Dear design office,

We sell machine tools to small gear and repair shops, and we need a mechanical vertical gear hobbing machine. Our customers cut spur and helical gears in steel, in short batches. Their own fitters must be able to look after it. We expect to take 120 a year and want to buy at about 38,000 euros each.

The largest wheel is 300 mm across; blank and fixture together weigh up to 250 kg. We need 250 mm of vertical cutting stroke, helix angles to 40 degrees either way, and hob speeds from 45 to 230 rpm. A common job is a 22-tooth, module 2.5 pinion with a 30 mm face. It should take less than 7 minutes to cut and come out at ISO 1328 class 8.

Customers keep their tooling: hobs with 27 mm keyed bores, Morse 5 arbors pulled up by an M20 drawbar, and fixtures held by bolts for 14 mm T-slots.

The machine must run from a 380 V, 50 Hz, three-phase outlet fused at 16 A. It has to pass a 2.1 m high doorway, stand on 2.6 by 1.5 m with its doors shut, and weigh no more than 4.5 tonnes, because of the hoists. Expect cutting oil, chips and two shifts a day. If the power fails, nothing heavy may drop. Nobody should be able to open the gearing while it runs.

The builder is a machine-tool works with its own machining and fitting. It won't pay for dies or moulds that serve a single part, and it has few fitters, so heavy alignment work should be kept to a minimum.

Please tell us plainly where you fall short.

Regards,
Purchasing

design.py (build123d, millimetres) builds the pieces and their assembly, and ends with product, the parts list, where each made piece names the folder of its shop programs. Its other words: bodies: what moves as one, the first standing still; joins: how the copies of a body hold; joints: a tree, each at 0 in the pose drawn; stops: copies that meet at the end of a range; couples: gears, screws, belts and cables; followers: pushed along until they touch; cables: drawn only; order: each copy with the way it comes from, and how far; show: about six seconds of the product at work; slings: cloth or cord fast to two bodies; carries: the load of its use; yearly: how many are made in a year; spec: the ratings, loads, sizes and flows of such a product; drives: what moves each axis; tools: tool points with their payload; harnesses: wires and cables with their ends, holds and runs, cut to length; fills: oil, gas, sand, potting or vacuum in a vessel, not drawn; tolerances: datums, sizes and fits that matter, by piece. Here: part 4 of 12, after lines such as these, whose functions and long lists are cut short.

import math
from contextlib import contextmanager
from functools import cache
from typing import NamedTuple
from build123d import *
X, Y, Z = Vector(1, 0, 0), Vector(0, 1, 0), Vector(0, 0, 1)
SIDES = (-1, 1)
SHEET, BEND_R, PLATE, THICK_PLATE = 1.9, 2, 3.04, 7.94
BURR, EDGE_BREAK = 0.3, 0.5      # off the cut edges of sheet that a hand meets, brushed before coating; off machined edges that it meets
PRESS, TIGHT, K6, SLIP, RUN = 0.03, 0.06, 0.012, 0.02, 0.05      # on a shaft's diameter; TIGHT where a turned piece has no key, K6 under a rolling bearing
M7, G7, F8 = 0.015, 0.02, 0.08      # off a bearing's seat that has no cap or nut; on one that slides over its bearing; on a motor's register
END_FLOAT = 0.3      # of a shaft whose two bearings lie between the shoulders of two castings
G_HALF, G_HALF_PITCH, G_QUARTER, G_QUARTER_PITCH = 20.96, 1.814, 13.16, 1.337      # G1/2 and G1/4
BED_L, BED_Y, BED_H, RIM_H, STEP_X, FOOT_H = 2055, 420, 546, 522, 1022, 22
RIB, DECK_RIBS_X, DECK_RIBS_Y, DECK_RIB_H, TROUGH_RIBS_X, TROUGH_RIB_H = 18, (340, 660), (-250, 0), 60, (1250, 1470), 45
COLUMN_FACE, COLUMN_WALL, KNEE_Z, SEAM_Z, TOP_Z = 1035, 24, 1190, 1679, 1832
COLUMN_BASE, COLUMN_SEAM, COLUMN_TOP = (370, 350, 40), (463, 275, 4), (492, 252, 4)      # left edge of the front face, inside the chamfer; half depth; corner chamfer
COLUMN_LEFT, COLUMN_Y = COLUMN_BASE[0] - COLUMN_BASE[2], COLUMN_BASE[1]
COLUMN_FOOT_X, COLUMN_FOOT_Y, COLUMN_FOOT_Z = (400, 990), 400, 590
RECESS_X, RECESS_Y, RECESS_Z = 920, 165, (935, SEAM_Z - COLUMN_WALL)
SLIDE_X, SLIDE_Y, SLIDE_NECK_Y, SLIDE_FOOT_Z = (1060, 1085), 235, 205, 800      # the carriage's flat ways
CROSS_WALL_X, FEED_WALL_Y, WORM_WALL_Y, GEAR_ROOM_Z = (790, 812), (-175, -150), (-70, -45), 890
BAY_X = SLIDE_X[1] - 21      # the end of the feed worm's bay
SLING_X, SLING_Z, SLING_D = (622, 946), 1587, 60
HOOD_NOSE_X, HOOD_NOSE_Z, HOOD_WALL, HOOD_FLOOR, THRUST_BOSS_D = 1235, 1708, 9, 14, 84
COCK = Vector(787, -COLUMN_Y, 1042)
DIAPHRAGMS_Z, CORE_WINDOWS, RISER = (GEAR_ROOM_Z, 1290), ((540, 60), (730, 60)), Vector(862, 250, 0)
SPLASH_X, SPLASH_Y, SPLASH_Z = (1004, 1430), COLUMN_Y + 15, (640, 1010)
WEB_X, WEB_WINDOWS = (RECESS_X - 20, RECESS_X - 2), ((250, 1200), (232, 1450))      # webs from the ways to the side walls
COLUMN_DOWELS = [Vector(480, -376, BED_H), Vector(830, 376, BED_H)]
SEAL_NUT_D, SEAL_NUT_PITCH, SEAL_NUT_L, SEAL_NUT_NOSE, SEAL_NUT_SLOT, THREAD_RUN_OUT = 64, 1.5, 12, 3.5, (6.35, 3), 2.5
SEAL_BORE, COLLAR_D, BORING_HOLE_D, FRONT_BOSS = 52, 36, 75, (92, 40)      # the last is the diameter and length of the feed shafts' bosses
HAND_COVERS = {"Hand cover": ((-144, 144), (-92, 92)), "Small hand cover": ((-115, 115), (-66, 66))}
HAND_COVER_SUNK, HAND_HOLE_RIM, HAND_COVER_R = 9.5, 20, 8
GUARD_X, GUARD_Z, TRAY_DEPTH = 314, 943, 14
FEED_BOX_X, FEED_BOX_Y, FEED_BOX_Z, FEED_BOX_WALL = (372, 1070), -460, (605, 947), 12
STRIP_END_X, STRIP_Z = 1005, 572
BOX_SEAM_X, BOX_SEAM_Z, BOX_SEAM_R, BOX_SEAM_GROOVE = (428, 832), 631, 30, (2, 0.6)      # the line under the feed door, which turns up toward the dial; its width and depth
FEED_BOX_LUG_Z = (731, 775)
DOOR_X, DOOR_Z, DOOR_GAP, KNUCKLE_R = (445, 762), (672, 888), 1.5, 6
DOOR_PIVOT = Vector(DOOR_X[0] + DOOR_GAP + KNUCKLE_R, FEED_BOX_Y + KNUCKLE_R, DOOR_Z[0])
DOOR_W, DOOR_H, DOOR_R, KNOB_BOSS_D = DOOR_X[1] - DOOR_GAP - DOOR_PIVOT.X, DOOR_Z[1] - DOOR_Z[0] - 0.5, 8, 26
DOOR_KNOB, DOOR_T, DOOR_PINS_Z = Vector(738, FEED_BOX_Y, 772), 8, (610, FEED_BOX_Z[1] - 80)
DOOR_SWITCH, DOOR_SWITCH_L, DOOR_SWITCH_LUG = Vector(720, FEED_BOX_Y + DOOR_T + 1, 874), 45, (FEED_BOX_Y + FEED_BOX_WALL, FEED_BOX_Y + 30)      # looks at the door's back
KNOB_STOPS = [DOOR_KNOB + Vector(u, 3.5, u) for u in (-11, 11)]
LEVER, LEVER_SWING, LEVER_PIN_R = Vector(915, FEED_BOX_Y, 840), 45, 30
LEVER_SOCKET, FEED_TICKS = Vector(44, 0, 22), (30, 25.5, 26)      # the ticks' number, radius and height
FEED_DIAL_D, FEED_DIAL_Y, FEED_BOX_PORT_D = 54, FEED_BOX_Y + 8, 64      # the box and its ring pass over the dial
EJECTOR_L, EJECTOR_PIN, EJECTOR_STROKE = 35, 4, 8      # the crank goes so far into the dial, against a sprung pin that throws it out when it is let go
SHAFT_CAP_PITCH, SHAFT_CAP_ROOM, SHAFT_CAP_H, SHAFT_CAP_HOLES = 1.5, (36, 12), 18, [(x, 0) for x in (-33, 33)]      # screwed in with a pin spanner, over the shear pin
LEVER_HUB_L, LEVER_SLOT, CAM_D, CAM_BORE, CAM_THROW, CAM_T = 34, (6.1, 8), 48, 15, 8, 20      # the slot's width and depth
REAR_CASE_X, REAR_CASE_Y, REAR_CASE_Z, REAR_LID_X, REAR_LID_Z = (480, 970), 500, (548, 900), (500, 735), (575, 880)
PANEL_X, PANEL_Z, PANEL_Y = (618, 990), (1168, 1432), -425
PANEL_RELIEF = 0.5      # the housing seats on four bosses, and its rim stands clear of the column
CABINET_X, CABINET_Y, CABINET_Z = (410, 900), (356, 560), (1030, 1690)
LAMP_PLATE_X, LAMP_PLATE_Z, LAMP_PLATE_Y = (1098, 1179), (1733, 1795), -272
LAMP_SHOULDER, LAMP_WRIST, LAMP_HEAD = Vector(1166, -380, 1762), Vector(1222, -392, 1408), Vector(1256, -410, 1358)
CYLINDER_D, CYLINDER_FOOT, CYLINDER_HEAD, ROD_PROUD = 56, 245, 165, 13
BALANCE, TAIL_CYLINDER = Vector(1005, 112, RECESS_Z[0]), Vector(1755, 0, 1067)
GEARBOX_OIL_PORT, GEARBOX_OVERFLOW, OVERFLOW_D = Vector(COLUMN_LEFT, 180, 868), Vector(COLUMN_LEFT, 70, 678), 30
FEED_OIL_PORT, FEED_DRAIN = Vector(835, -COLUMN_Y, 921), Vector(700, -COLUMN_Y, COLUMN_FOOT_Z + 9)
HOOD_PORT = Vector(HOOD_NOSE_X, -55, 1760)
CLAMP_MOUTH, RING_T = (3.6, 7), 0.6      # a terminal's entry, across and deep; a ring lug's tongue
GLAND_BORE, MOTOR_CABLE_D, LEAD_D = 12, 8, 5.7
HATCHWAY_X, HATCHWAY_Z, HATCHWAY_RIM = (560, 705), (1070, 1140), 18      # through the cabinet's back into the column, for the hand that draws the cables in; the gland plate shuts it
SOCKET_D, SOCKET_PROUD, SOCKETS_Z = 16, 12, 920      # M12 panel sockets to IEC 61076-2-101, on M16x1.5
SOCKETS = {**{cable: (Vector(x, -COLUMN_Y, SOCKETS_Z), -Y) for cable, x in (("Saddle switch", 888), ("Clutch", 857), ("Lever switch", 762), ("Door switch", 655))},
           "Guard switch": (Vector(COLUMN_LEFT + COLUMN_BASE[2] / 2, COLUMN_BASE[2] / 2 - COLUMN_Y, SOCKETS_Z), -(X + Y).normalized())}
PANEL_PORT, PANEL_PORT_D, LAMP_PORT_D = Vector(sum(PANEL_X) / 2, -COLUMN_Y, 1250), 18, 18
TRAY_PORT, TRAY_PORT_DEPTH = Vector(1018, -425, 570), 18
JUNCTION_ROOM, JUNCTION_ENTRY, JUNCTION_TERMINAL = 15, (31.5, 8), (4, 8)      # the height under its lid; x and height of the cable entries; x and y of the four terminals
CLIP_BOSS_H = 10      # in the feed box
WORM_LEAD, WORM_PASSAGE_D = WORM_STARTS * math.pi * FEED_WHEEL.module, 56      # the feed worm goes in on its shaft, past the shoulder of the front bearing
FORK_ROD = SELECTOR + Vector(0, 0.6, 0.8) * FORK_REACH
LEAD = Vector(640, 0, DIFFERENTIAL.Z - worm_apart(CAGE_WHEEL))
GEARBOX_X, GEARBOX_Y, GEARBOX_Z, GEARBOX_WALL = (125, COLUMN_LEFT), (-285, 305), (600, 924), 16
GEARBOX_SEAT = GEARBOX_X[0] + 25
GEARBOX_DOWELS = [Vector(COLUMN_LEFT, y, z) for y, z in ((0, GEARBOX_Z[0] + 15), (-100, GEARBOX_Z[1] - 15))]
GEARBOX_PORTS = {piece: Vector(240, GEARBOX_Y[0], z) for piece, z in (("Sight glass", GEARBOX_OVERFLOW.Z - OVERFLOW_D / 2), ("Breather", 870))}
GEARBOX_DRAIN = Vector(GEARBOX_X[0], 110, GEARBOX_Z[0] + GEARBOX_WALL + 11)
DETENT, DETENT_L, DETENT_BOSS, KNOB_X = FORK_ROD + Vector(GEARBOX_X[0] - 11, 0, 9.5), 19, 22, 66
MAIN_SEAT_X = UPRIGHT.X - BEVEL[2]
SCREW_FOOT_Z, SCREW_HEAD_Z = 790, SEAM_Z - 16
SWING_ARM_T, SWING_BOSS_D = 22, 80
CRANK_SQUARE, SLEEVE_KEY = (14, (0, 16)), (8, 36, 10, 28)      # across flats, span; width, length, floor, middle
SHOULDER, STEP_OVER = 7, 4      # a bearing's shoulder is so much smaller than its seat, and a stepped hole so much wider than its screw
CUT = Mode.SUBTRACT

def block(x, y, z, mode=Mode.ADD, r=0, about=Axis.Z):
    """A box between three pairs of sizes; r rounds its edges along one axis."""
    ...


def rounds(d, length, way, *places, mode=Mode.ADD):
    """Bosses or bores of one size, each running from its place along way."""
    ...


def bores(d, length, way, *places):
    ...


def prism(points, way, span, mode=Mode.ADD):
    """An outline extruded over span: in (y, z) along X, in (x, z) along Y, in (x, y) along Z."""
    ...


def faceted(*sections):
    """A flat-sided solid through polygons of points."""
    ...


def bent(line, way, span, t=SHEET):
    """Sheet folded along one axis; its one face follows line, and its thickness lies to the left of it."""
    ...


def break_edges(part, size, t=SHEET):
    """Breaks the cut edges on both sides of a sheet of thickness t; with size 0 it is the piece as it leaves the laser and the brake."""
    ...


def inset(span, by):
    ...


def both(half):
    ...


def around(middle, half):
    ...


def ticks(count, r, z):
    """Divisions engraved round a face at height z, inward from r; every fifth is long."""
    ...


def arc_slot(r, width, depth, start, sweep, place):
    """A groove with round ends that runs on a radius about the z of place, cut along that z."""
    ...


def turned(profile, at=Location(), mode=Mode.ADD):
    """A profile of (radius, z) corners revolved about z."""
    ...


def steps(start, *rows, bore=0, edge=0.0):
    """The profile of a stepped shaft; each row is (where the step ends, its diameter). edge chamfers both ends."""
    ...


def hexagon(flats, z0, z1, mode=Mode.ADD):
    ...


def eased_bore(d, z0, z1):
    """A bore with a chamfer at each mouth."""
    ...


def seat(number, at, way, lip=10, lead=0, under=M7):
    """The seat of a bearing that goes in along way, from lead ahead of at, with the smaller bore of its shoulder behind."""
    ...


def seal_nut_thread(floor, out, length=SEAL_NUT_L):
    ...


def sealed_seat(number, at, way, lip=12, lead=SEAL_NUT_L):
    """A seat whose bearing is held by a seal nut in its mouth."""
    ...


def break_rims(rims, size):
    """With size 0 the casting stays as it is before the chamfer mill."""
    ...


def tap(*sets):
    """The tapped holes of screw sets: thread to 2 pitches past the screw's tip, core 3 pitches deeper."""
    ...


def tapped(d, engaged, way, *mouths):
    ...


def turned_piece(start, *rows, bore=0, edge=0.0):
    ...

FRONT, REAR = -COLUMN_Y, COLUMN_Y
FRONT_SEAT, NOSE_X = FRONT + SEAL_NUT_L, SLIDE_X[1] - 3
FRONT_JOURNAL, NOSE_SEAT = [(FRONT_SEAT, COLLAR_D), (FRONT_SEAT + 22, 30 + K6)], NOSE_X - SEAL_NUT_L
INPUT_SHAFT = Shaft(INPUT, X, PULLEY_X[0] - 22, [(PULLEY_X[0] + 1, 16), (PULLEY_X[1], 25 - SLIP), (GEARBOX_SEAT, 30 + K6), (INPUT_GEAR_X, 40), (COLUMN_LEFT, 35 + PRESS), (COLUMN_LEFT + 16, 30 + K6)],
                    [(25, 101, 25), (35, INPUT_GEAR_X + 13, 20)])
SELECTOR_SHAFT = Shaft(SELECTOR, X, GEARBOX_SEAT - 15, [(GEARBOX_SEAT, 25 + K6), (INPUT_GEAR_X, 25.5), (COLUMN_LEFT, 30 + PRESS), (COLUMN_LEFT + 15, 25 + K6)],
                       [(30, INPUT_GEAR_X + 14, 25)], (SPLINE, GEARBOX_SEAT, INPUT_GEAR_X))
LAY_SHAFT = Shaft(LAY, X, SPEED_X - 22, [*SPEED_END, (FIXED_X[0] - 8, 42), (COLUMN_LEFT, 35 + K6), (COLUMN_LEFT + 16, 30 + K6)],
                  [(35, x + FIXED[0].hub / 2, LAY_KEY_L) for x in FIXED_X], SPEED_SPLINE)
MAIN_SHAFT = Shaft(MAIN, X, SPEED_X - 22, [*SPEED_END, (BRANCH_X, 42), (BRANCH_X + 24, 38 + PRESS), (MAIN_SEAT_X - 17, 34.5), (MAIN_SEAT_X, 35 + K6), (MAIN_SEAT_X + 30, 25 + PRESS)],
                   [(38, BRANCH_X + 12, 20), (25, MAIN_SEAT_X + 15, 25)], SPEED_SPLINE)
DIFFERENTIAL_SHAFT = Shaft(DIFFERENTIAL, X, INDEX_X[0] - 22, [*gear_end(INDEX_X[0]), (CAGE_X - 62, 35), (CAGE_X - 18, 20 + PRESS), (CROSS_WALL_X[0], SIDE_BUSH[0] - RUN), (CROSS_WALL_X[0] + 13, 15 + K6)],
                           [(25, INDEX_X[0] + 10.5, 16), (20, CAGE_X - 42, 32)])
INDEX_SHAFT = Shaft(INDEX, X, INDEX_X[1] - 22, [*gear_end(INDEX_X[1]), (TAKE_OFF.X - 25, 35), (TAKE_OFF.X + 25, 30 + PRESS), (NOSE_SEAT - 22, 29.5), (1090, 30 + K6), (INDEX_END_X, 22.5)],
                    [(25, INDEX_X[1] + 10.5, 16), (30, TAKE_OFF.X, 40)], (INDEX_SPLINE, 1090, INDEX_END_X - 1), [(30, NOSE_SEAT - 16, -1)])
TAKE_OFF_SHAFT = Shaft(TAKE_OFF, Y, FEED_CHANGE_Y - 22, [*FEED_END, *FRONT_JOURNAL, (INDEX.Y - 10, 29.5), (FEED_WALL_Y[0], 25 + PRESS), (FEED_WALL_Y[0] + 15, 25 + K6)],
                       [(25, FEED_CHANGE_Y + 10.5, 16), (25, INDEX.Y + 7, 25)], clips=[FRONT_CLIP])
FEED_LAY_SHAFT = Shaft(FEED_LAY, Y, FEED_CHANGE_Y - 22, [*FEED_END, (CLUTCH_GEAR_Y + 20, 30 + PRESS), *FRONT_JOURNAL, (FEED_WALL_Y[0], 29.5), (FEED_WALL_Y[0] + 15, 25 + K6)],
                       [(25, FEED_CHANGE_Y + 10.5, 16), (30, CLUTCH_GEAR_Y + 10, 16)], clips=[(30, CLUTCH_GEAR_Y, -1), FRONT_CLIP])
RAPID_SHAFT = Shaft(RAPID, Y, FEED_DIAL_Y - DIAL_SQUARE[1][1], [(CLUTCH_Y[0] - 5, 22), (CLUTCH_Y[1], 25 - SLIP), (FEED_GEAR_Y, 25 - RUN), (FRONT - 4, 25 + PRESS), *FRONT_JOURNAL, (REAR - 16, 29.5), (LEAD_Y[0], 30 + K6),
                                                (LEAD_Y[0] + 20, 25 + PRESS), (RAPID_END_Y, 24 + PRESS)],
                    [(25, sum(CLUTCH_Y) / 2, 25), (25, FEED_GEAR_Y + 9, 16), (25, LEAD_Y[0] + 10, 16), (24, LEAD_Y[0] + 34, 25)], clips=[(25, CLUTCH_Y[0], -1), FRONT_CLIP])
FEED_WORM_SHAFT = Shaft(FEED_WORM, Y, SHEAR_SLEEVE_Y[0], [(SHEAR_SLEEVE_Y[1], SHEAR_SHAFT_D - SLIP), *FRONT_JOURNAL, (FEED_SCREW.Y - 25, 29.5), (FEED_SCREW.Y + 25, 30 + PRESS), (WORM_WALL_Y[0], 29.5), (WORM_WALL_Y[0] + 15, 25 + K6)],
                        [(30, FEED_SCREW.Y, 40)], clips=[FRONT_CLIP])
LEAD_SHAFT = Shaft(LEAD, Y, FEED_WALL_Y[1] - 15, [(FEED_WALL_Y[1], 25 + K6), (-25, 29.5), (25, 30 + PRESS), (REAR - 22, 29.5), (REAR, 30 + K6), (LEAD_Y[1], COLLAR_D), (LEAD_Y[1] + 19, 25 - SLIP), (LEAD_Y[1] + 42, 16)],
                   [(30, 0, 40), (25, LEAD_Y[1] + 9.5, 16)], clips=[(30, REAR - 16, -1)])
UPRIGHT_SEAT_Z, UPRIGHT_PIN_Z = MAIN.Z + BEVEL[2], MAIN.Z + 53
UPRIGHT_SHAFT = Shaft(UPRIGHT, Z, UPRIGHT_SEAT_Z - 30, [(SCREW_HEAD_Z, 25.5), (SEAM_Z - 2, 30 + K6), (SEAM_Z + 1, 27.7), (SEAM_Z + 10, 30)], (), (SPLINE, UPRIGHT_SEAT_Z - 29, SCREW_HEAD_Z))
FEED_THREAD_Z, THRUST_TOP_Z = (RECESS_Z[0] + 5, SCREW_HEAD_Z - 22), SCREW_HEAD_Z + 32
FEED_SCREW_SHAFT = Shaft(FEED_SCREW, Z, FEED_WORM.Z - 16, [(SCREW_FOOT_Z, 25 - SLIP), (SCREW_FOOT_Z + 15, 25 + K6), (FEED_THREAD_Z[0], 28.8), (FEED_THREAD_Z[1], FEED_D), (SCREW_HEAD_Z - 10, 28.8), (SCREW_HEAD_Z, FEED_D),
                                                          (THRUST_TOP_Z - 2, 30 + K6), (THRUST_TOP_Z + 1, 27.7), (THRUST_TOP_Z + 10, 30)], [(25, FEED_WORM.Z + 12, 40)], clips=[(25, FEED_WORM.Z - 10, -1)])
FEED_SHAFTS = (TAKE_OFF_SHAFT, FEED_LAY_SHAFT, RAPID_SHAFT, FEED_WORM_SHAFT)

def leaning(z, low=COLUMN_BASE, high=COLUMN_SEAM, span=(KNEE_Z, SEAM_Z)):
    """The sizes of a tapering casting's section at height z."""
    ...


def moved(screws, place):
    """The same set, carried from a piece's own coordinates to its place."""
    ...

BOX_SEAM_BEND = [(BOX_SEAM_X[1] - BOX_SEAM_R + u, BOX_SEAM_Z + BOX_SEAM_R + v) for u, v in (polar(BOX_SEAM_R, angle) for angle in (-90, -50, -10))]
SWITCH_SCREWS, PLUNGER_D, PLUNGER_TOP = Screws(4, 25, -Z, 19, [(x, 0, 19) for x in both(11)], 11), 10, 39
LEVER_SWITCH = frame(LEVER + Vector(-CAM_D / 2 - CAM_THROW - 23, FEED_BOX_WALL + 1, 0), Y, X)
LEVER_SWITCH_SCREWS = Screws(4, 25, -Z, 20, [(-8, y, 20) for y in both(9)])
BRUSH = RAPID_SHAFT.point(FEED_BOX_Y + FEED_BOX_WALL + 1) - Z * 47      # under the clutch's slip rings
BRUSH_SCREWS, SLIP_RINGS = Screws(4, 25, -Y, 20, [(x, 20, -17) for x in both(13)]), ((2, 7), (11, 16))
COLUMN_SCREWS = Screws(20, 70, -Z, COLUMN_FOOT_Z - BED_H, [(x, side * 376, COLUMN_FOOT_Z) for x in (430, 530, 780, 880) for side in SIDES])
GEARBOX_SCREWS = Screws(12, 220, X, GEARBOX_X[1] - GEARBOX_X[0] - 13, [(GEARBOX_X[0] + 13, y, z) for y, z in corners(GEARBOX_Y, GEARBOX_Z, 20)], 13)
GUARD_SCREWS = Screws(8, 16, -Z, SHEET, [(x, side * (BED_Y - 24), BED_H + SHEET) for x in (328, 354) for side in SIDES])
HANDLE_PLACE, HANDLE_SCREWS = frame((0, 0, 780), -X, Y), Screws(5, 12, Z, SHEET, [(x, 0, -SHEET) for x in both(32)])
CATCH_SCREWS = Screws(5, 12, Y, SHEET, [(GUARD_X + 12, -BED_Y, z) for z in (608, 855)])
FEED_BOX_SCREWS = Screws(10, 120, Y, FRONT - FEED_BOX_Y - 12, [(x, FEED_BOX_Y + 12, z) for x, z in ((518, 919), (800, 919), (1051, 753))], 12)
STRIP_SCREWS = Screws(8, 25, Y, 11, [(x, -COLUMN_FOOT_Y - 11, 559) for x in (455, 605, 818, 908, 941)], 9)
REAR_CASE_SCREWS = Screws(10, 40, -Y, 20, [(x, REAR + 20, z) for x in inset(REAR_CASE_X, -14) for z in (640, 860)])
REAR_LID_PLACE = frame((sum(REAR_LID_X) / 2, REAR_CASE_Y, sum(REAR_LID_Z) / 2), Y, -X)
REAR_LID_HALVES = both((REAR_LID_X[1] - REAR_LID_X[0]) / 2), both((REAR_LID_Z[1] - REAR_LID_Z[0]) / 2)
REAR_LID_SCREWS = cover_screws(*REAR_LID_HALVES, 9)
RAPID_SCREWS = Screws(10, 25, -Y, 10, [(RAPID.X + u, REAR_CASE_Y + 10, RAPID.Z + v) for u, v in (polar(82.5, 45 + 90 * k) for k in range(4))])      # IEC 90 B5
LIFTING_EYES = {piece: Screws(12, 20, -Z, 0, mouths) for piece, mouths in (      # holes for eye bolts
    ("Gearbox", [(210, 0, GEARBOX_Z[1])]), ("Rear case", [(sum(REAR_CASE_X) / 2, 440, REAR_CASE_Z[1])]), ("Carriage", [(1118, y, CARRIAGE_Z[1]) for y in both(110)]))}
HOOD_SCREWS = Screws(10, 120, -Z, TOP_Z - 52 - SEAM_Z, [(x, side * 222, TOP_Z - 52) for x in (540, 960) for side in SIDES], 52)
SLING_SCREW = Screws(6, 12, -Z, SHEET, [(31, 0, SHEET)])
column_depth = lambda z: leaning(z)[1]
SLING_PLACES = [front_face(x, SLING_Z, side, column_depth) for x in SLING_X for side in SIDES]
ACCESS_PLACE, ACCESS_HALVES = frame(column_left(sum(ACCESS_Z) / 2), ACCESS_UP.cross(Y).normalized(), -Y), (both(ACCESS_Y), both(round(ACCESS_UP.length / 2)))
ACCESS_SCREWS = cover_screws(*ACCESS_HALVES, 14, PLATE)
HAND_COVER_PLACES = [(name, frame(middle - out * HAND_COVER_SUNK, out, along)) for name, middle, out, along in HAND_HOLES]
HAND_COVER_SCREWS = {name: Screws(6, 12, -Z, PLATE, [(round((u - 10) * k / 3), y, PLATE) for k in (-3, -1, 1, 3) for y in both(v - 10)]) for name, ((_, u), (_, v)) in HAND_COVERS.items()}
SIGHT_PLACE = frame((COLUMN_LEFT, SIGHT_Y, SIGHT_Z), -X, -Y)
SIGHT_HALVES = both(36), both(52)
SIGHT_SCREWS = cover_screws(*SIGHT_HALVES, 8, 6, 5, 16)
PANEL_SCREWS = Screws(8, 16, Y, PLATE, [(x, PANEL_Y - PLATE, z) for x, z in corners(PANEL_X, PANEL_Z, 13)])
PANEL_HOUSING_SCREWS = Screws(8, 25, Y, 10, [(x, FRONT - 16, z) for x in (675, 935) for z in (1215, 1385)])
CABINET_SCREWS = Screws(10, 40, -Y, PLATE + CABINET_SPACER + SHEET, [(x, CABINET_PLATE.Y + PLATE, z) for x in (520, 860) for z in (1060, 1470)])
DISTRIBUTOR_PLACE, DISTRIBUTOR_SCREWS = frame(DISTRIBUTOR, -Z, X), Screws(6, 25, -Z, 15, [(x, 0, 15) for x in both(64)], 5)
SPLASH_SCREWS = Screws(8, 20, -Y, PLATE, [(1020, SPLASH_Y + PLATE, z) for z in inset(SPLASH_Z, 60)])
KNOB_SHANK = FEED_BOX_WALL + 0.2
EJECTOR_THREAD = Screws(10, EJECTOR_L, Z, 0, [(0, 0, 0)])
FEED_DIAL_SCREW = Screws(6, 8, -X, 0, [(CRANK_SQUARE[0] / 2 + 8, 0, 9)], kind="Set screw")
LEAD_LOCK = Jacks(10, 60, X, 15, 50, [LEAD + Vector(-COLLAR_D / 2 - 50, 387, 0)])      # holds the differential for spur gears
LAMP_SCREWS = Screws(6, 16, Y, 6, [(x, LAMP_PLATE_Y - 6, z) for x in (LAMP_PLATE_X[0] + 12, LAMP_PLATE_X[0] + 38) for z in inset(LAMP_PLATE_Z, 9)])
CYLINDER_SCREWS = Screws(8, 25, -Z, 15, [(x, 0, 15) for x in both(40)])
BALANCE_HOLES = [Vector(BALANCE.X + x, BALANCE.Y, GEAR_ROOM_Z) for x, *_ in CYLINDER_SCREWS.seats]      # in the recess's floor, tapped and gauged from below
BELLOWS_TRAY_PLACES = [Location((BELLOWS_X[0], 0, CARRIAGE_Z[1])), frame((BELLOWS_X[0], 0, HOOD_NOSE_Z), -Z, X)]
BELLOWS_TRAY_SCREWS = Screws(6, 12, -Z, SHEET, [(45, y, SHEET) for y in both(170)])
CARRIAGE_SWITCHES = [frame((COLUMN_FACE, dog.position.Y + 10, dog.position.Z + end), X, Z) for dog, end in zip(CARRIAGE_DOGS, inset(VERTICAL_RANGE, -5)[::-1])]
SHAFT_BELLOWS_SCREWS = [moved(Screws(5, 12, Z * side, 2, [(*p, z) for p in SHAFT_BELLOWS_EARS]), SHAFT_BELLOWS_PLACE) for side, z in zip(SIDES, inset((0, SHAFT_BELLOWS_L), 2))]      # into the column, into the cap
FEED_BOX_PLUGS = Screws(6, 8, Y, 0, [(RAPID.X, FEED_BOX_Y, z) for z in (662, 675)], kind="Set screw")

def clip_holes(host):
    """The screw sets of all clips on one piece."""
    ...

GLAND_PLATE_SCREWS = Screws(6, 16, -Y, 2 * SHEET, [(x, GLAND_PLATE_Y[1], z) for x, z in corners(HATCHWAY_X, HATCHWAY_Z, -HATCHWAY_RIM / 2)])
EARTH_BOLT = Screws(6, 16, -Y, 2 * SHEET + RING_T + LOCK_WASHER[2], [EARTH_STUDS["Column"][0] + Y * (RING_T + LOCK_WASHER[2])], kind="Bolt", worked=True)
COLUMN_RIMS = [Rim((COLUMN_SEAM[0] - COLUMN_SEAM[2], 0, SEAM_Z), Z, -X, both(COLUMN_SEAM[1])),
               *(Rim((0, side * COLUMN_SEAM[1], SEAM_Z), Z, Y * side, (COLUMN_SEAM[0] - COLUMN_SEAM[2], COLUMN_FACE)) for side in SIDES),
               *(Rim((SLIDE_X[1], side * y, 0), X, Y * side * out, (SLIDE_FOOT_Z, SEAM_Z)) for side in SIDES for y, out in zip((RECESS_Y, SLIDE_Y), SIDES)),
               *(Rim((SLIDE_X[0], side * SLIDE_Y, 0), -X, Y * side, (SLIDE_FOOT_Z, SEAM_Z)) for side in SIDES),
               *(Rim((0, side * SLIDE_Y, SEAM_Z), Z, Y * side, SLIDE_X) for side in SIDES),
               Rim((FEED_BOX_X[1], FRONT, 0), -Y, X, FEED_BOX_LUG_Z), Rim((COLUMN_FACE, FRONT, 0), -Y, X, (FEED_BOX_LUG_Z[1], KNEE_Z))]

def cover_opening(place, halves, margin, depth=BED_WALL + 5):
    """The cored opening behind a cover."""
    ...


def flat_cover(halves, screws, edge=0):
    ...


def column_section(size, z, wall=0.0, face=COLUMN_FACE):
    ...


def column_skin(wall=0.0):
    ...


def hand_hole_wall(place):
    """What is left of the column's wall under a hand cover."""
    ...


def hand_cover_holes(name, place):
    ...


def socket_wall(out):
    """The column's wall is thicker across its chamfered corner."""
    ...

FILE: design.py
def make_column(edge=EDGE_BREAK):
    inner_left, inner_y = COLUMN_LEFT + COLUMN_WALL, COLUMN_Y - COLUMN_WALL
    with BuildPart() as part:
        add(column_skin())
        block(COLUMN_FOOT_X, both(COLUMN_FOOT_Y), (BED_H, COLUMN_FOOT_Z))
        block((COLUMN_FACE, NOSE_X), both(SLIDE_NECK_Y), (BED_H, SEAM_Z))
        rounds(96, NOSE_X - COLUMN_FACE, X, INDEX_SHAFT.point(COLUMN_FACE))
        for side in SIDES:
            block(SLIDE_X, (side * RECESS_Y, side * SLIDE_Y), (SLIDE_FOOT_Z, SEAM_Z))
        block((COLUMN_FACE, FEED_BOX_X[1]), (FRONT, FRONT + 45), FEED_BOX_LUG_Z)      # lug for the feed box
        block((SPLASH_X[0], COLUMN_FACE), (REAR, SPLASH_Y), SPLASH_Z)      # pad for the splash guard
        PANEL_HOUSING_SCREWS.bosses(30, 60)
        CABINET_SCREWS.bosses(34, 70)
        block(inset(HATCHWAY_X, -HATCHWAY_RIM), (REAR, CABINET_Y[0]), inset(HATCHWAY_Z, -HATCHWAY_RIM), r=8, about=Axis.Y)      # the cabinet is bedded on it with sealant
        rounds(70, COLUMN_WALL, Y, PANEL_PORT)
        add(column_skin(COLUMN_WALL), mode=CUT)
        # The inside: the feed worm's bay, walls for the inner bearings, diaphragms and the carriage's recess
        block((COLUMN_FACE - COLUMN_WALL, BAY_X), both(160), (BED_H, GEAR_ROOM_Z), CUT)
        block(CROSS_WALL_X, both(inner_y), (BED_H + 30, GEAR_ROOM_Z))
        block((inner_left, CROSS_WALL_X[0]), FEED_WALL_Y, (BED_H + 30, GEAR_ROOM_Z))
        block((CROSS_WALL_X[1], BAY_X), WORM_WALL_Y, (BED_H + 130, GEAR_ROOM_Z))
        rounds(96, MAIN_SEAT_X - CROSS_WALL_X[1], X, MAIN_SHAFT.point(CROSS_WALL_X[1]))
        for z in DIAPHRAGMS_Z:
            left, half, corner = leaning(max(z + 20, KNEE_Z))
            block((left - corner + 12, COLUMN_FACE - 12), both(half - corner - 2), (z, z + 20))
            bores(150, 20, Z, *((x, y, z) for x, y in CORE_WINDOWS))
        bores(150, COLUMN_WALL, -Z, (*CORE_WINDOWS[1], SEAM_Z))
        bores(60, 20, Z, RISER + Z * GEAR_ROOM_Z)
        web = [(COLUMN_Y - 12, GEAR_ROOM_Z + 20), (COLUMN_Y - 12, KNEE_Z), (column_depth(RECESS_Z[1]) - 12, RECESS_Z[1])]
        prism(web + [(-y, z) for y, z in reversed(web)], X, WEB_X)
        bores(70, RIB, X, *((WEB_X[0], side * y, z) for y, z in WEB_WINDOWS for side in SIDES))
        block((RECESS_X - 20, COLUMN_FACE), both(RECESS_Y + 20), (GEAR_ROOM_Z, SEAM_Z))
        block((RECESS_X, SLIDE_X[1]), both(RECESS_Y), RECESS_Z, CUT)
        rounds(74, GEAR_ROOM_Z - SCREW_FOOT_Z, Z, FEED_SCREW_SHAFT.point(SCREW_FOOT_Z))
        rounds(THRUST_BOSS_D, THRUST_TOP_Z + SEAL_NUT_L - SEAM_Z, Z, FEED_SCREW_SHAFT.point(SEAM_Z))
        rounds(*FRONT_BOSS, Y, *(shaft.point(FRONT) for shaft in FEED_SHAFTS))
        GEARBOX_SCREWS.bosses(30, 44)
        block(around(LEAD.X, 80), (REAR, COLUMN_FOOT_Y), (BED_H + 20, COLUMN_FOOT_Z), CUT)      # room for the lead gears' arm
        rounds(SWING_BOSS_D, SWING_ARM_T, Y, LEAD_SHAFT.point(REAR))
        rounds(SWING_BOSS_D, SWING_ARM_T, -Y, TAKE_OFF_SHAFT.point(FRONT))
        block((LEAD.X - 68, LEAD.X - 53), (REAR, 399), around(LEAD.Z, 13))      # for the lock screw
        # Bores
        for shaft, number in ((INPUT_SHAFT, 6206), (SELECTOR_SHAFT, 6205), (LAY_SHAFT, 6206)):
            seat(number, shaft.point(COLUMN_LEFT + END_FLOAT), X, lead=END_FLOAT)
        bores(48, COLUMN_WALL, X, *(shaft.point(COLUMN_LEFT) for shaft in (MAIN_SHAFT, DIFFERENTIAL_SHAFT, INDEX_SHAFT)))
        bores(16, COLUMN_WALL, X, FORK_ROD + X * COLUMN_LEFT)
        seat(6207, MAIN_SHAFT.point(MAIN_SEAT_X), -X, MAIN_SEAT_X - CROSS_WALL_X[0])
        seat(6302, DIFFERENTIAL_SHAFT.point(CROSS_WALL_X[0]), X)
        bores(48, 22, X, INDEX_SHAFT.point(CROSS_WALL_X[0]))
        sealed_seat(6206, INDEX_SHAFT.point(NOSE_SEAT), -X, 48)
        bores(BORING_HOLE_D, 21, -X, MAIN_SHAFT.point(NOSE_X))
        for shaft in FEED_SHAFTS:
            sealed_seat(6206, shaft.point(FRONT_SEAT), Y, lead=SEAL_NUT_L + SWING_ARM_T * (shaft is TAKE_OFF_SHAFT))
        bores(WORM_PASSAGE_D, FRONT_BOSS[1], Y, FEED_WORM_SHAFT.point(FRONT))
        for shaft, y in ((TAKE_OFF_SHAFT, FEED_WALL_Y[0]), (FEED_LAY_SHAFT, FEED_WALL_Y[0]), (FEED_WORM_SHAFT, WORM_WALL_Y[0])):
            seat(6205, shaft.point(y), Y)
        bores(44, 25, Y, RAPID_SHAFT.point(WORM_WALL_Y[0]))
        seat(6205, LEAD_SHAFT.point(FEED_WALL_Y[1]), -Y)
        sealed_seat(6206, LEAD_SHAFT.point(REAR), -Y, lead=SWING_ARM_T)
        seat(6206, RAPID_SHAFT.point(REAR), -Y)
        seat(6009, UPRIGHT_SHAFT.point(UPRIGHT_SEAT_Z), Z, 30)
        seat(6206, UPRIGHT_SHAFT.point(SEAM_Z), -Z)
        seat(6205, FEED_SCREW_SHAFT.point(SCREW_FOOT_Z), Z, RECESS_Z[0] - SCREW_FOOT_Z)
        seat(7206, FEED_SCREW_SHAFT.point(SEAM_Z), -Z, lead=16, under=0)
        seal_nut_thread(FEED_SCREW_SHAFT.point(THRUST_TOP_Z), Z)
        floor = RECESS_Z[0] - GEAR_ROOM_Z
        bores(CYLINDER_D + 2, floor, -Z, BALANCE)
        bores(CYLINDER_SCREWS.d, floor, Z, *BALANCE_HOLES)
        bores(CYLINDER_SCREWS.d + STEP_OVER, floor - 2 * CYLINDER_SCREWS.d, Z, *BALANCE_HOLES)
        # Openings and tapped holes
        for place in SLING_PLACES:
            bores(SLING_D - 12, COLUMN_WALL + 6, -Plane(place).z_dir, place.position)
        cover_opening(ACCESS_PLACE, ACCESS_HALVES, 28, COLUMN_WALL + 4)
        cover_opening(SIGHT_PLACE, SIGHT_HALVES, 18, COLUMN_WALL + 4)
        for name, place in HAND_COVER_PLACES:
            with BuildSketch(Plane(place)):
                RectangleRounded(*(2 * half + 1 for _, half in HAND_COVERS[name]), HAND_COVER_R + 0.5)
            extrude(amount=HAND_COVER_SUNK, mode=CUT)
            cover_opening(place, HAND_COVERS[name], HAND_HOLE_RIM, hand_hole_wall(place))
            bores(6, hand_hole_wall(place), -Plane(place).z_dir, *hand_cover_holes(name, place))
        bores(33, COLUMN_WALL, Y, COCK)
        bores(PANEL_PORT_D, 50, Y, PANEL_PORT)      # for cables
        block(HATCHWAY_X, (inner_y, CABINET_Y[0]), HATCHWAY_Z, CUT, r=12, about=Axis.Y)
        for mouth, out in SOCKETS.values():
            bores(SOCKET_D, socket_wall(out), -out, mouth)
        bores(12, COLUMN_WALL, X, GEARBOX_OIL_PORT)      # for oil, out and back
        bores(OVERFLOW_D, COLUMN_WALL, X, GEARBOX_OVERFLOW)
        bores(10, COLUMN_WALL, Y, FEED_OIL_PORT)
        bores(16, COLUMN_WALL, Y, FEED_DRAIN)
        bores(16, COLUMN_FOOT_Z - BED_H, Z, *COLUMN_DOWELS)
        bores(10, 15, X, *GEARBOX_DOWELS)
        LEAD_LOCK.holes()
        COLUMN_SCREWS.clearance()
        tap(GEARBOX_SCREWS, FEED_BOX_SCREWS, STRIP_SCREWS, REAR_CASE_SCREWS, HOOD_SCREWS, PANEL_HOUSING_SCREWS, CABINET_SCREWS, SPLASH_SCREWS, SHAFT_BELLOWS_SCREWS[0], moved(ACCESS_SCREWS, ACCESS_PLACE), moved(SIGHT_SCREWS, SIGHT_PLACE),
            moved(DISTRIBUTOR_SCREWS, DISTRIBUTOR_PLACE), *(moved(SLING_SCREW, p) for p in SLING_PLACES), *(moved(SWITCH_SCREWS, p) for p in CARRIAGE_SWITCHES), GLAND_PLATE_SCREWS, EARTH_BOLT, *clip_holes("Column"))
        break_rims(COLUMN_RIMS, edge)
    return part.part


def make_seal_nut():
    with BuildPart() as part:
        turned(steps(0, (SEAL_NUT_NOSE, SEAL_NUT_D - 2.5), (SEAL_NUT_L, SEAL_NUT_D), bore=SEAL_BORE, edge=0.5))
        block(both(SEAL_NUT_D), both(SEAL_NUT_SLOT[0] / 2), (SEAL_NUT_L - SEAL_NUT_SLOT[1], SEAL_NUT_L), CUT)      # for the key
    return part.part


def make_hood(edge=BURR):
    skin = lambda wall: faceted(column_section(COLUMN_SEAM, SEAM_Z, wall, HOOD_NOSE_X), column_section(COLUMN_TOP, TOP_Z - wall, wall, HOOD_NOSE_X))
    step, thrust, collar = COLUMN_FACE + 4, FEED_SCREW_SHAFT.point(SEAM_Z), HOOD_NOSE_Z + HOOD_FLOOR - SEAM_Z
    with BuildPart() as part:
        add(skin(0))
        block(LAMP_PLATE_X, (LAMP_PLATE_Y, -COLUMN_TOP[1] + 3), LAMP_PLATE_Z)
        add(skin(HOOD_WALL), mode=CUT)
        block((step - HOOD_WALL, HOOD_NOSE_X), both(COLUMN_SEAM[1] - 12), (HOOD_NOSE_Z, HOOD_NOSE_Z + HOOD_FLOOR))
        block((step, HOOD_NOSE_X), both(COLUMN_Y), (SEAM_Z, HOOD_NOSE_Z), CUT)
        # a wall under the nose, led round the feed screw's thrust boss, keeps chips and fingers out of the column
        block((step - HOOD_WALL, step), both(COLUMN_SEAM[1] - 7), (SEAM_Z, HOOD_NOSE_Z))
        rounds(THRUST_BOSS_D + 6 + 2 * HOOD_WALL, collar, Z, thrust)
        bores(THRUST_BOSS_D + 6, collar, Z, thrust)
        rounds(32, TOP_Z - SEAM_Z, Z, *((x, y, SEAM_Z) for x, y, _ in HOOD_SCREWS.seats))
        bores(LAMP_PORT_D, 32, Y, (LAMP_SHOULDER.X, LAMP_PLATE_Y, LAMP_SHOULDER.Z))      # the lamp's plug passes it
        bores(18, HOOD_WALL, -X, HOOD_PORT)
        HOOD_SCREWS.stepped_clearance()
        HOOD_SCREWS.break_mouths(edge)
        tap(LAMP_SCREWS, moved(BELLOWS_TRAY_SCREWS, BELLOWS_TRAY_PLACES[1]))
    return part.part


def make_splash_guard(edge=BURR):
    with BuildPart() as part:
        bent([(SPLASH_Y + 25, SPLASH_Z[1]), (SPLASH_Y, SPLASH_Z[1]), (SPLASH_Y, SPLASH_Z[0])], X, SPLASH_X, PLATE)
        break_edges(part, edge, PLATE)
        SPLASH_SCREWS.clearance()
    return part.part


def make_sling_cover():
    with BuildPart() as part:
        rounds(78, SHEET, Z, (0, 0, 0))
        SLING_SCREW.clearance()
    return part.part


def make_access_cover(edge=BURR):
    return flat_cover(ACCESS_HALVES, ACCESS_SCREWS, edge)


def hand_cover(name):
    with BuildPart() as part:
        block(*HAND_COVERS[name], (0, PLATE), r=HAND_COVER_R)
        HAND_COVER_SCREWS[name].clearance()
    return part.part


def make_hand_cover():
    return hand_cover("Hand cover")


def make_small_hand_cover():
    return hand_cover("Small hand cover")


def make_oil_gauge():
    with BuildPart() as part:
        block(*SIGHT_HALVES, (0, SIGHT_SCREWS.grip), r=6)
        block(both(12), both(26), (4, 6), CUT, r=10)
        SIGHT_SCREWS.clearance()
    return part.part


def make_cock():
    return turned_piece(-60, (0, 33), (8, 80), bore=12.1)


def make_cock_knob():
    with BuildPart() as part:
        turned(steps(-30, (8.1, 12), (22, 74), edge=3))
        block(both(33), both(6), (22, 36), r=5)
    return part.part


def make_gearbox():
    with BuildPart() as part:
        block(GEARBOX_X, GEARBOX_Y, GEARBOX_Z, r=20, about=Axis.X)
        block((GEARBOX_SEAT, GEARBOX_X[1]), inset(GEARBOX_Y, GEARBOX_WALL), inset(GEARBOX_Z, GEARBOX_WALL), CUT, r=10, about=Axis.X)
        rounds(38, GEARBOX_X[1] - GEARBOX_SEAT, X, *((GEARBOX_SEAT, y, z) for _, y, z in GEARBOX_SCREWS.seats))
        rounds(SWING_BOSS_D, SWING_ARM_T, -X, INDEX_SHAFT.point(GEARBOX_X[0]))
        rounds(30, GEARBOX_X[1] - GEARBOX_SEAT, -X, *GEARBOX_DOWELS)
        block((GEARBOX_X[0] - DETENT_BOSS, GEARBOX_X[0]), around(FORK_ROD.Y, 18), (FORK_ROD.Z - 20, DETENT.Z + DETENT_L), r=8, about=Axis.X)
        for shaft in (INPUT_SHAFT, LAY_SHAFT, MAIN_SHAFT, DIFFERENTIAL_SHAFT, INDEX_SHAFT):
            seat(6206, shaft.point(GEARBOX_SEAT), -X, 35, under=-G7)
        seat(6205, SELECTOR_SHAFT.point(GEARBOX_SEAT), -X, 3, under=-G7)
        bores(16, GEARBOX_SEAT - GEARBOX_X[0] + DETENT_BOSS, -X, FORK_ROD + X * GEARBOX_SEAT)
        bores(10, DETENT.Z + DETENT_L - FORK_ROD.Z, -Z, DETENT + Z * DETENT_L)
        bores(10, 17, -X, *GEARBOX_DOWELS)
        bores(G_HALF, GEARBOX_WALL, Y, *GEARBOX_PORTS.values())
        bores(G_HALF, GEARBOX_SEAT - GEARBOX_X[0], X, GEARBOX_DRAIN)
        GEARBOX_SCREWS.stepped_clearance()
        LIFTING_EYES["Gearbox"].bosses(34, 38)
        tap(LIFTING_EYES["Gearbox"])
    return part.part

def make_feed_box(edge=BURR):
    (x0, x1), (z0, z1), back = FEED_BOX_X, FEED_BOX_Z, FEED_BOX_Y + FEED_BOX_WALL
    left, room = x0 + FEED_BOX_WALL, (z0 + 10, z1 - 16)
    with BuildPart() as part:
        prism([(FRONT, BED_H), (FRONT, z1), (FEED_BOX_Y, z1, 2), (FEED_BOX_Y, z0), (-BED_Y, STRIP_Z), (-BED_Y, BED_H)], X, FEED_BOX_X)
        prism([(STRIP_END_X, BED_H), (x1, BED_H), (x1, z0), (STRIP_END_X + 22, STRIP_Z), (STRIP_END_X, STRIP_Z)], Y, (FEED_BOX_Y, FRONT), CUT)
        # The inside: the room, open below to the column's foot, and the core of the slope under it
        block((left, COLUMN_FACE - 3), (back, FRONT), room, CUT, r=12, about=Axis.Y)
        block((left, COLUMN_FOOT_X[1] + 2), (-COLUMN_FOOT_Y, FRONT), (BED_H, z0 + 25), CUT)
        prism([(back + 6, room[0]), (-COLUMN_FOOT_Y, room[0]), (-COLUMN_FOOT_Y, z0 - 17), (back + 36, z0 - 17)], X, (x0 + 40, COLUMN_FOOT_X[1] + 2), CUT)
        for leg, span, mode in ((47, room, Mode.ADD), (32, (BED_H, z1), CUT)):      # the chamfered corner and its wall
            prism([(x0, FEED_BOX_Y + 1.25 * leg), (x0, FEED_BOX_Y), (x0 + leg, FEED_BOX_Y)], Z, span, mode)
        block(around(DOOR_SWITCH.X, 12), DOOR_SWITCH_LUG, (DOOR_SWITCH.Z - 12, room[1]))
        rounds(32, FRONT - back, Y, *((x, back, z) for x, _, z in FEED_BOX_SCREWS.seats))
        block(DOOR_X, (FEED_BOX_Y, back), DOOR_Z, CUT)
        block((DOOR_X[1] - 8, DOOR_X[1]), (FEED_BOX_Y + DOOR_T, back), DOOR_Z)      # the door's stop
        block(around(DOOR_PIVOT.X, 8), (FEED_BOX_Y, back + 2), (STRIP_Z, z0 + 1), CUT)      # a flat for the drill
        bores(6, z1 - z0, Z, (DOOR_PIVOT.X, DOOR_PIVOT.Y, z0))
        bores(FEED_BOX_PORT_D, FEED_BOX_WALL, Y, *(shaft.point(FEED_BOX_Y) for shaft in (RAPID_SHAFT, FEED_WORM_SHAFT)))
        bores(FEED_BOX_PORT_D + 1, THREAD_RUN_OUT, Y, FEED_WORM_SHAFT.point(FEED_BOX_Y))
        bores(16, FEED_BOX_WALL, Y, LEVER)
        bores(6, FEED_BOX_WALL, Y, LEVER - Z * LEVER_PIN_R)
        block(around(LEVER_SWITCH.position.X, 19), (back, back + 1), around(LEVER.Z, 17))
        block(around(BRUSH.X, 22), (back, back + 1), (BRUSH.Z - 30, BRUSH.Z - 4))
        for screws in clip_holes("Feed box"):
            screws.bosses(26, CLIP_BOSS_H)
        tap(moved(LEVER_SWITCH_SCREWS, LEVER_SWITCH), moved(BRUSH_SCREWS, Location(BRUSH)), *clip_holes("Feed box"))
        bores(FEED_BOX_PLUGS.d, FEED_BOX_WALL, Y, *FEED_BOX_PLUGS.seats)
        bores(22, TRAY_PORT_DEPTH, Z, TRAY_PORT)      # for cables
        bores(10, 50, Z, TRAY_PORT)
        bores(12, DOOR_SWITCH_L, Y, DOOR_SWITCH)
        FEED_BOX_SCREWS.clearance()
        STRIP_SCREWS.clearance()
        for screws in (FEED_BOX_SCREWS, STRIP_SCREWS):
            screws.break_mouths(edge)
        with BuildSketch(Plane.XZ.offset(-FEED_BOX_Y)):
            SlotArc(Wire([Edge.make_line((BOX_SEAM_X[0], BOX_SEAM_Z), BOX_SEAM_BEND[0]), Edge.make_three_point_arc(*BOX_SEAM_BEND)]), BOX_SEAM_GROOVE[0])
        extrude(amount=-BOX_SEAM_GROOVE[1], mode=CUT)
    return part.part


def make_feed_door():
    knob = DOOR_KNOB - DOOR_PIVOT
    with BuildPart() as part:
        prism([(0, 0), (DOOR_W, 0, DOOR_R), (DOOR_W, DOOR_H, DOOR_R), (0, DOOR_H)], Y, (-KNUCKLE_R, DOOR_T - KNUCKLE_R))
        rounds(2 * KNUCKLE_R, DOOR_H, Z, (0, 0, 0))
        rounds(KNOB_BOSS_D, KNOB_SHANK - 0.6, Y, knob)
        bores(6.1, 25, Z, (0, 0, 0), (0, 0, DOOR_H - 25))
        bores(12, KNOB_SHANK, Y, knob)
        bores(4, DOOR_T, Y, *(p - DOOR_PIVOT for p in KNOB_STOPS))
    return part.part


def make_door_knob():
    with BuildPart() as part:
        turned([(0, -KNOB_SHANK), (5.95, -KNOB_SHANK), (5.95, 0), (9, 0), (9, 8), (21, 12), (21, 18, 3), (0, 18)])
        tapped(6, 9, Z, Z * -KNOB_SHANK)
    return part.part


def make_dial_ring():
    bore, r = FEED_DIAL_D / 2 + 1, (FEED_BOX_PORT_D + TIGHT) / 2
    with BuildPart() as part:
        turned([(bore, -10), (r - 1, -10), (r, -9), (r, 0), (51, 0), (51, 9), (44, 16), (bore, 16)])
    return part.part


def make_feed_dial():
    """Smooth outside; its square hole takes the rapid shaft from behind and the crank from the front."""
    flats, length = CRANK_SQUARE[0], FEED_TICKS[2]
    with BuildPart() as part:
        turned(steps(0, (length, FEED_DIAL_D), edge=1))
        block(both(flats / 2), both(flats / 2), (0, length), CUT)
        bores(FEED_DIAL_SCREW.d, FEED_DIAL_D / 2, X, *(Z * z for _, _, z in FEED_DIAL_SCREW.seats))
        ticks(*FEED_TICKS)
    return part.part


def make_ejector():
    with BuildPart() as part:
        turned(steps(-EJECTOR_L, (0, EJECTOR_THREAD.d), edge=0.6))
        bores(EJECTOR_PIN + 0.1, 10 + EJECTOR_STROKE, -Z, (0, 0, 0))
    return part.part


def make_ejector_pin():
    return turned_piece(-10, (EJECTOR_STROKE, EJECTOR_PIN), edge=0.6)


def make_shaft_cap():
    r, h = FEED_BOX_PORT_D / 2, SHAFT_CAP_H
    with BuildPart() as part:
        turned([(0, -11), (r - 1, -11), (r, -10), (r, -THREAD_RUN_OUT), (r - 1.25, -THREAD_RUN_OUT), (r - 1.25, 0), (48, 0), (48, h - 6), (42, h), (24, h), (22, h - 3), (0, h - 3)])
        bores(SHAFT_CAP_ROOM[0], SHAFT_CAP_ROOM[1] + 11, Z, Z * -11)
        bores(5, 5, -Z, *((*p, h) for p in SHAFT_CAP_HOLES))
    return part.part


def make_lever_hub():
    with BuildPart() as part:
        turned([(0, 0), (44, 0), (44, 28), (38, LEVER_HUB_L), (0, LEVER_HUB_L)])
        eased_bore(18, 0, LEVER_HUB_L)
        tapped(10, 16, -X, LEVER_SOCKET)
        arc_slot(LEVER_PIN_R, *LEVER_SLOT, 180, LEVER_SWING, Location())
    return part.part


def make_lever_spindle():
    with BuildPart() as part:
        turned(steps(-LEVER_HUB_L, (-FEED_BOX_WALL - 0.7, CAM_BORE + TIGHT), (0.5, 16 - RUN), (LEVER_HUB_L, 18 + TIGHT), (LEVER_HUB_L + 4, 28), edge=1))
        bores(10, 3, -Z, Z * (LEVER_HUB_L + 4))
    return part.part


def make_lever_rod():
    return turned_piece(0, (100, 10), edge=0.6)


def make_lever_knob():
    with BuildPart() as part:
        with BuildSketch(Plane.XZ):
            with Locations((0, 23)):
                Ellipse(19, 26)
            Rectangle(20, 50, align=Align.MIN, mode=Mode.INTERSECT)
        revolve()
        bores(10, 16, Z, (0, 0, 0))
    return part.part


def make_lever_cam():
    with BuildPart() as part:
        rounds(CAM_D, CAM_T, Z, (0, 0, 0))
        bores(CAM_BORE, CAM_T, Z, (-CAM_THROW, 0, 0))
    return part.part


def switch_case():
    prism([(-34, 0), (34, 0), (30, 30, 6), (-30, 30, 6)], Y, both(15))
    SWITCH_SCREWS.clearance()


def make_junction_box():
    (entry, height), (x, y) = JUNCTION_ENTRY, JUNCTION_TERMINAL
    with BuildPart() as part:
        switch_case()
        block(both(entry - 2), both(13), (2, JUNCTION_ROOM), CUT, r=3)
        rounds(8, JUNCTION_ROOM, Z, *((u, 0, 0) for u, *_ in SWITCH_SCREWS.seats))
        block(both(x), both(13), (2, height + 5))
        bores(CLAMP_MOUTH[0], 2 * x, X, *((-x, side * y, height) for side in SIDES))
        for side in SIDES:
            bores(LEAD_D, 6, X * side, (side * (entry - 3), 0, height))
        SWITCH_SCREWS.clearance()
    return part.part


def make_limit_switch():
    with BuildPart() as part:
        switch_case()
        bores(PLUNGER_D, 22, -Z, (0, 0, 30))
    return part.part


def plunger(d, start, end):
    with BuildPart() as part:
        turned([(0, start), (d / 2 - 0.05, start), (d / 2 - 0.05, end, 0.4 * d), (0, end)])
    return part.part


def make_switch_plunger():
    return plunger(PLUNGER_D, 16, PLUNGER_TOP)


def make_lever_switch():
    with BuildPart() as part:
        block(both(17), both(15), (0, 20), r=3)
        bores(7, 19, -X, (17, 0, 10))
        LEVER_SWITCH_SCREWS.clearance()
    return part.part


def make_lever_plunger():
    return plunger(7, -22, 0)


def make_door_switch():
    nut = DOOR_SWITCH_LUG[1] - DOOR_SWITCH.Y
    with BuildPart() as part:
        turned(steps(0, (DOOR_SWITCH_L, 12), edge=0.5))
        hexagon(17, nut, nut + 4)
    return part.part


def make_rear_case():
    with BuildPart() as part:
        block(REAR_CASE_X, (REAR, REAR_CASE_Y), REAR_CASE_Z, r=12, about=Axis.Y)
        for x, _, z in REAR_CASE_SCREWS.seats:
            block(around(x, 16), (REAR, REAR + 20), around(z, 20), r=8, about=Axis.Y)
        block(inset(REAR_CASE_X, 12), (REAR, REAR_CASE_Y - 18), inset(REAR_CASE_Z, 12), CUT, r=8, about=Axis.Y)
        block(inset(REAR_CASE_X, -5), (REAR, COLUMN_FOOT_Y + 2), (BED_H, COLUMN_FOOT_Z + 2), CUT)
        cover_opening(REAR_LID_PLACE, REAR_LID_HALVES, 17, 18)
        bores(130 + F8, 18, -Y, RAPID_SHAFT.point(REAR_CASE_Y))      # IEC 90 B5
        REAR_CASE_SCREWS.clearance()
        LIFTING_EYES["Rear case"].bosses(34, 38)
        for screws in clip_holes("Rear case"):
            bores(screws.d, screws.grip + 12, screws.way, *screws.seats)
        tap(RAPID_SCREWS, moved(REAR_LID_SCREWS, REAR_LID_PLACE), LIFTING_EYES["Rear case"])
    return part.part


def make_rear_lid(edge=BURR):
    return flat_cover(REAR_LID_HALVES, REAR_LID_SCREWS, edge)


def make_guard_frame(edge=BURR):
    with BuildPart() as part:
        bent([(BED_Y - 36, BED_H), (BED_Y, BED_H), (BED_Y, GUARD_Z), (-BED_Y, GUARD_Z), (-BED_Y, BED_H), (36 - BED_Y, BED_H)], X, (GUARD_X + 1, COLUMN_BASE[0] - 1))
        add(column_skin(-1), mode=CUT)
        break_edges(part, edge)
        GUARD_SCREWS.clearance()
        CATCH_SCREWS.clearance()
    return part.part


def make_guard_flank(edge=BURR):      # closes the frame behind the column
    with BuildPart() as part:
        block((COLUMN_BASE[0] - 1 - SHEET, COLUMN_BASE[0] - 1), (COLUMN_Y + 1, BED_Y - SHEET), inset((BED_H, GUARD_Z), SHEET), r=BEND_R, about=Axis.X)
        break_edges(part, edge)
    return part.part


def make_guard(edge=BURR):
    with BuildPart() as part:
        bent([(GUARD_X - 1, BED_Y), (0, BED_Y), (0, -BED_Y), (GUARD_X - 1, -BED_Y)], Z, (BED_H + 2, GUARD_Z))
        break_edges(part, edge)
        moved(HANDLE_SCREWS, HANDLE_PLACE).clearance()
    return part.part


def make_guard_tray(edge=BURR):
    floor, half = GUARD_Z - TRAY_DEPTH - SHEET, BED_Y - SHEET
    with BuildPart() as part:
        bent([(SHEET, floor), (GUARD_X - 1, floor), (GUARD_X - 1, GUARD_Z)], Y, both(half))
        for side in SIDES:
            prism([(SHEET, side * half), (SHEET + 3, side * half), (SHEET, side * (half - 3))], Z, (floor, GUARD_Z), CUT)
        break_edges(part, edge)
    return part.part


def make_guard_handle():
    with BuildPart() as part:
        block(both(42), both(9), (0, 14), r=8)
        block(both(24), both(9), (0, 9), CUT)
        bores(HANDLE_SCREWS.d, 12, Z, *((x, y, 0) for x, y, _ in HANDLE_SCREWS.seats))
    return part.part


def make_catch():
    with BuildPart() as part:
        block((-10, 12), both(14), (0, 16))
        bores(5, 14, Z, (0, 0, 0))
    return part.part


def make_hinge_pin():
    with BuildPart() as part:
        turned(steps(0, (30, 14), (56.2, 8), (60, 14)))
        block((0, 20), (-8, -4), (0, 30))
    return part.part


def make_hinge_eye():
    with BuildPart() as part:
        turned(steps(30, (56, 14)))
        block((-20, 0), (-8, -4), (30.5, 56))
        bores(8.1, 26, Z, (0, 0, 30))
    return part.part


def make_lift_off_pin():
    with BuildPart() as part:
        turned(steps(0, (30, 14), (55, 8), edge=1))
        block((0, 20), (4, 8), (0, 29.5))
    return part.part


def make_lift_off_eye():
    with BuildPart() as part:
        turned(steps(30, (60, 14)))
        prism([(0, 3), (0, 6.5), (-12, 6.5), (-12, 8), (-28, 8), (-28, 3)], Z, (30.5, 60))
        bores(8.1, 26, Z, (0, 0, 30))
    return part.part


# ---------------------------------------------------------------- controls and lamp

def make_panel_housing():
    rim = lambda x0, x1, z0, z1, y, y_top=None: Wire.make_polygon([(x0, y, z0), (x1, y, z0), (x1, y_top or y, z1), (x0, y_top or y, z1)])
    web = FRONT - 16
    with BuildPart() as part:
        add(Solid.make_loft([rim(538, 1020, 1115, 1533, FRONT + 2, -294), rim(570, 1017, 1139, 1470, -384)], ruled=True))
        add(faceted(*([(x0, y, z0), (x1, y, z0), (x1, y, z1), (x0, y, z1)] for x0, x1, z0, z1, y in ((582, 1012, 1147, 1460, -384), (582, 1012, 1147, 1460, -398), (606, 1002, 1160, 1440, PANEL_Y)))))
        rounds(12, 44, Z, *((578, -389, z) for z in (1195, 1355)))      # the frame's hinge lugs, cast solid
        add(column_skin(-PANEL_RELIEF), mode=CUT)
        block(inset(PANEL_X, 26), (PANEL_Y, web), inset(PANEL_Z, 22), CUT, r=10, about=Axis.Y)
        block((602, 998), (PANEL_Y + 22, web), (1162, 1444), CUT, r=10, about=Axis.Y)
        block((585, 1002), (web + 10, -280), (1150, 1462), CUT, r=10, about=Axis.Y)
        block((710, 900), (web, web + 10), inset(PANEL_Z, 40), CUT, r=20, about=Axis.Y)
        PANEL_HOUSING_SCREWS.clearance()
        tap(PANEL_SCREWS)
    return part.part
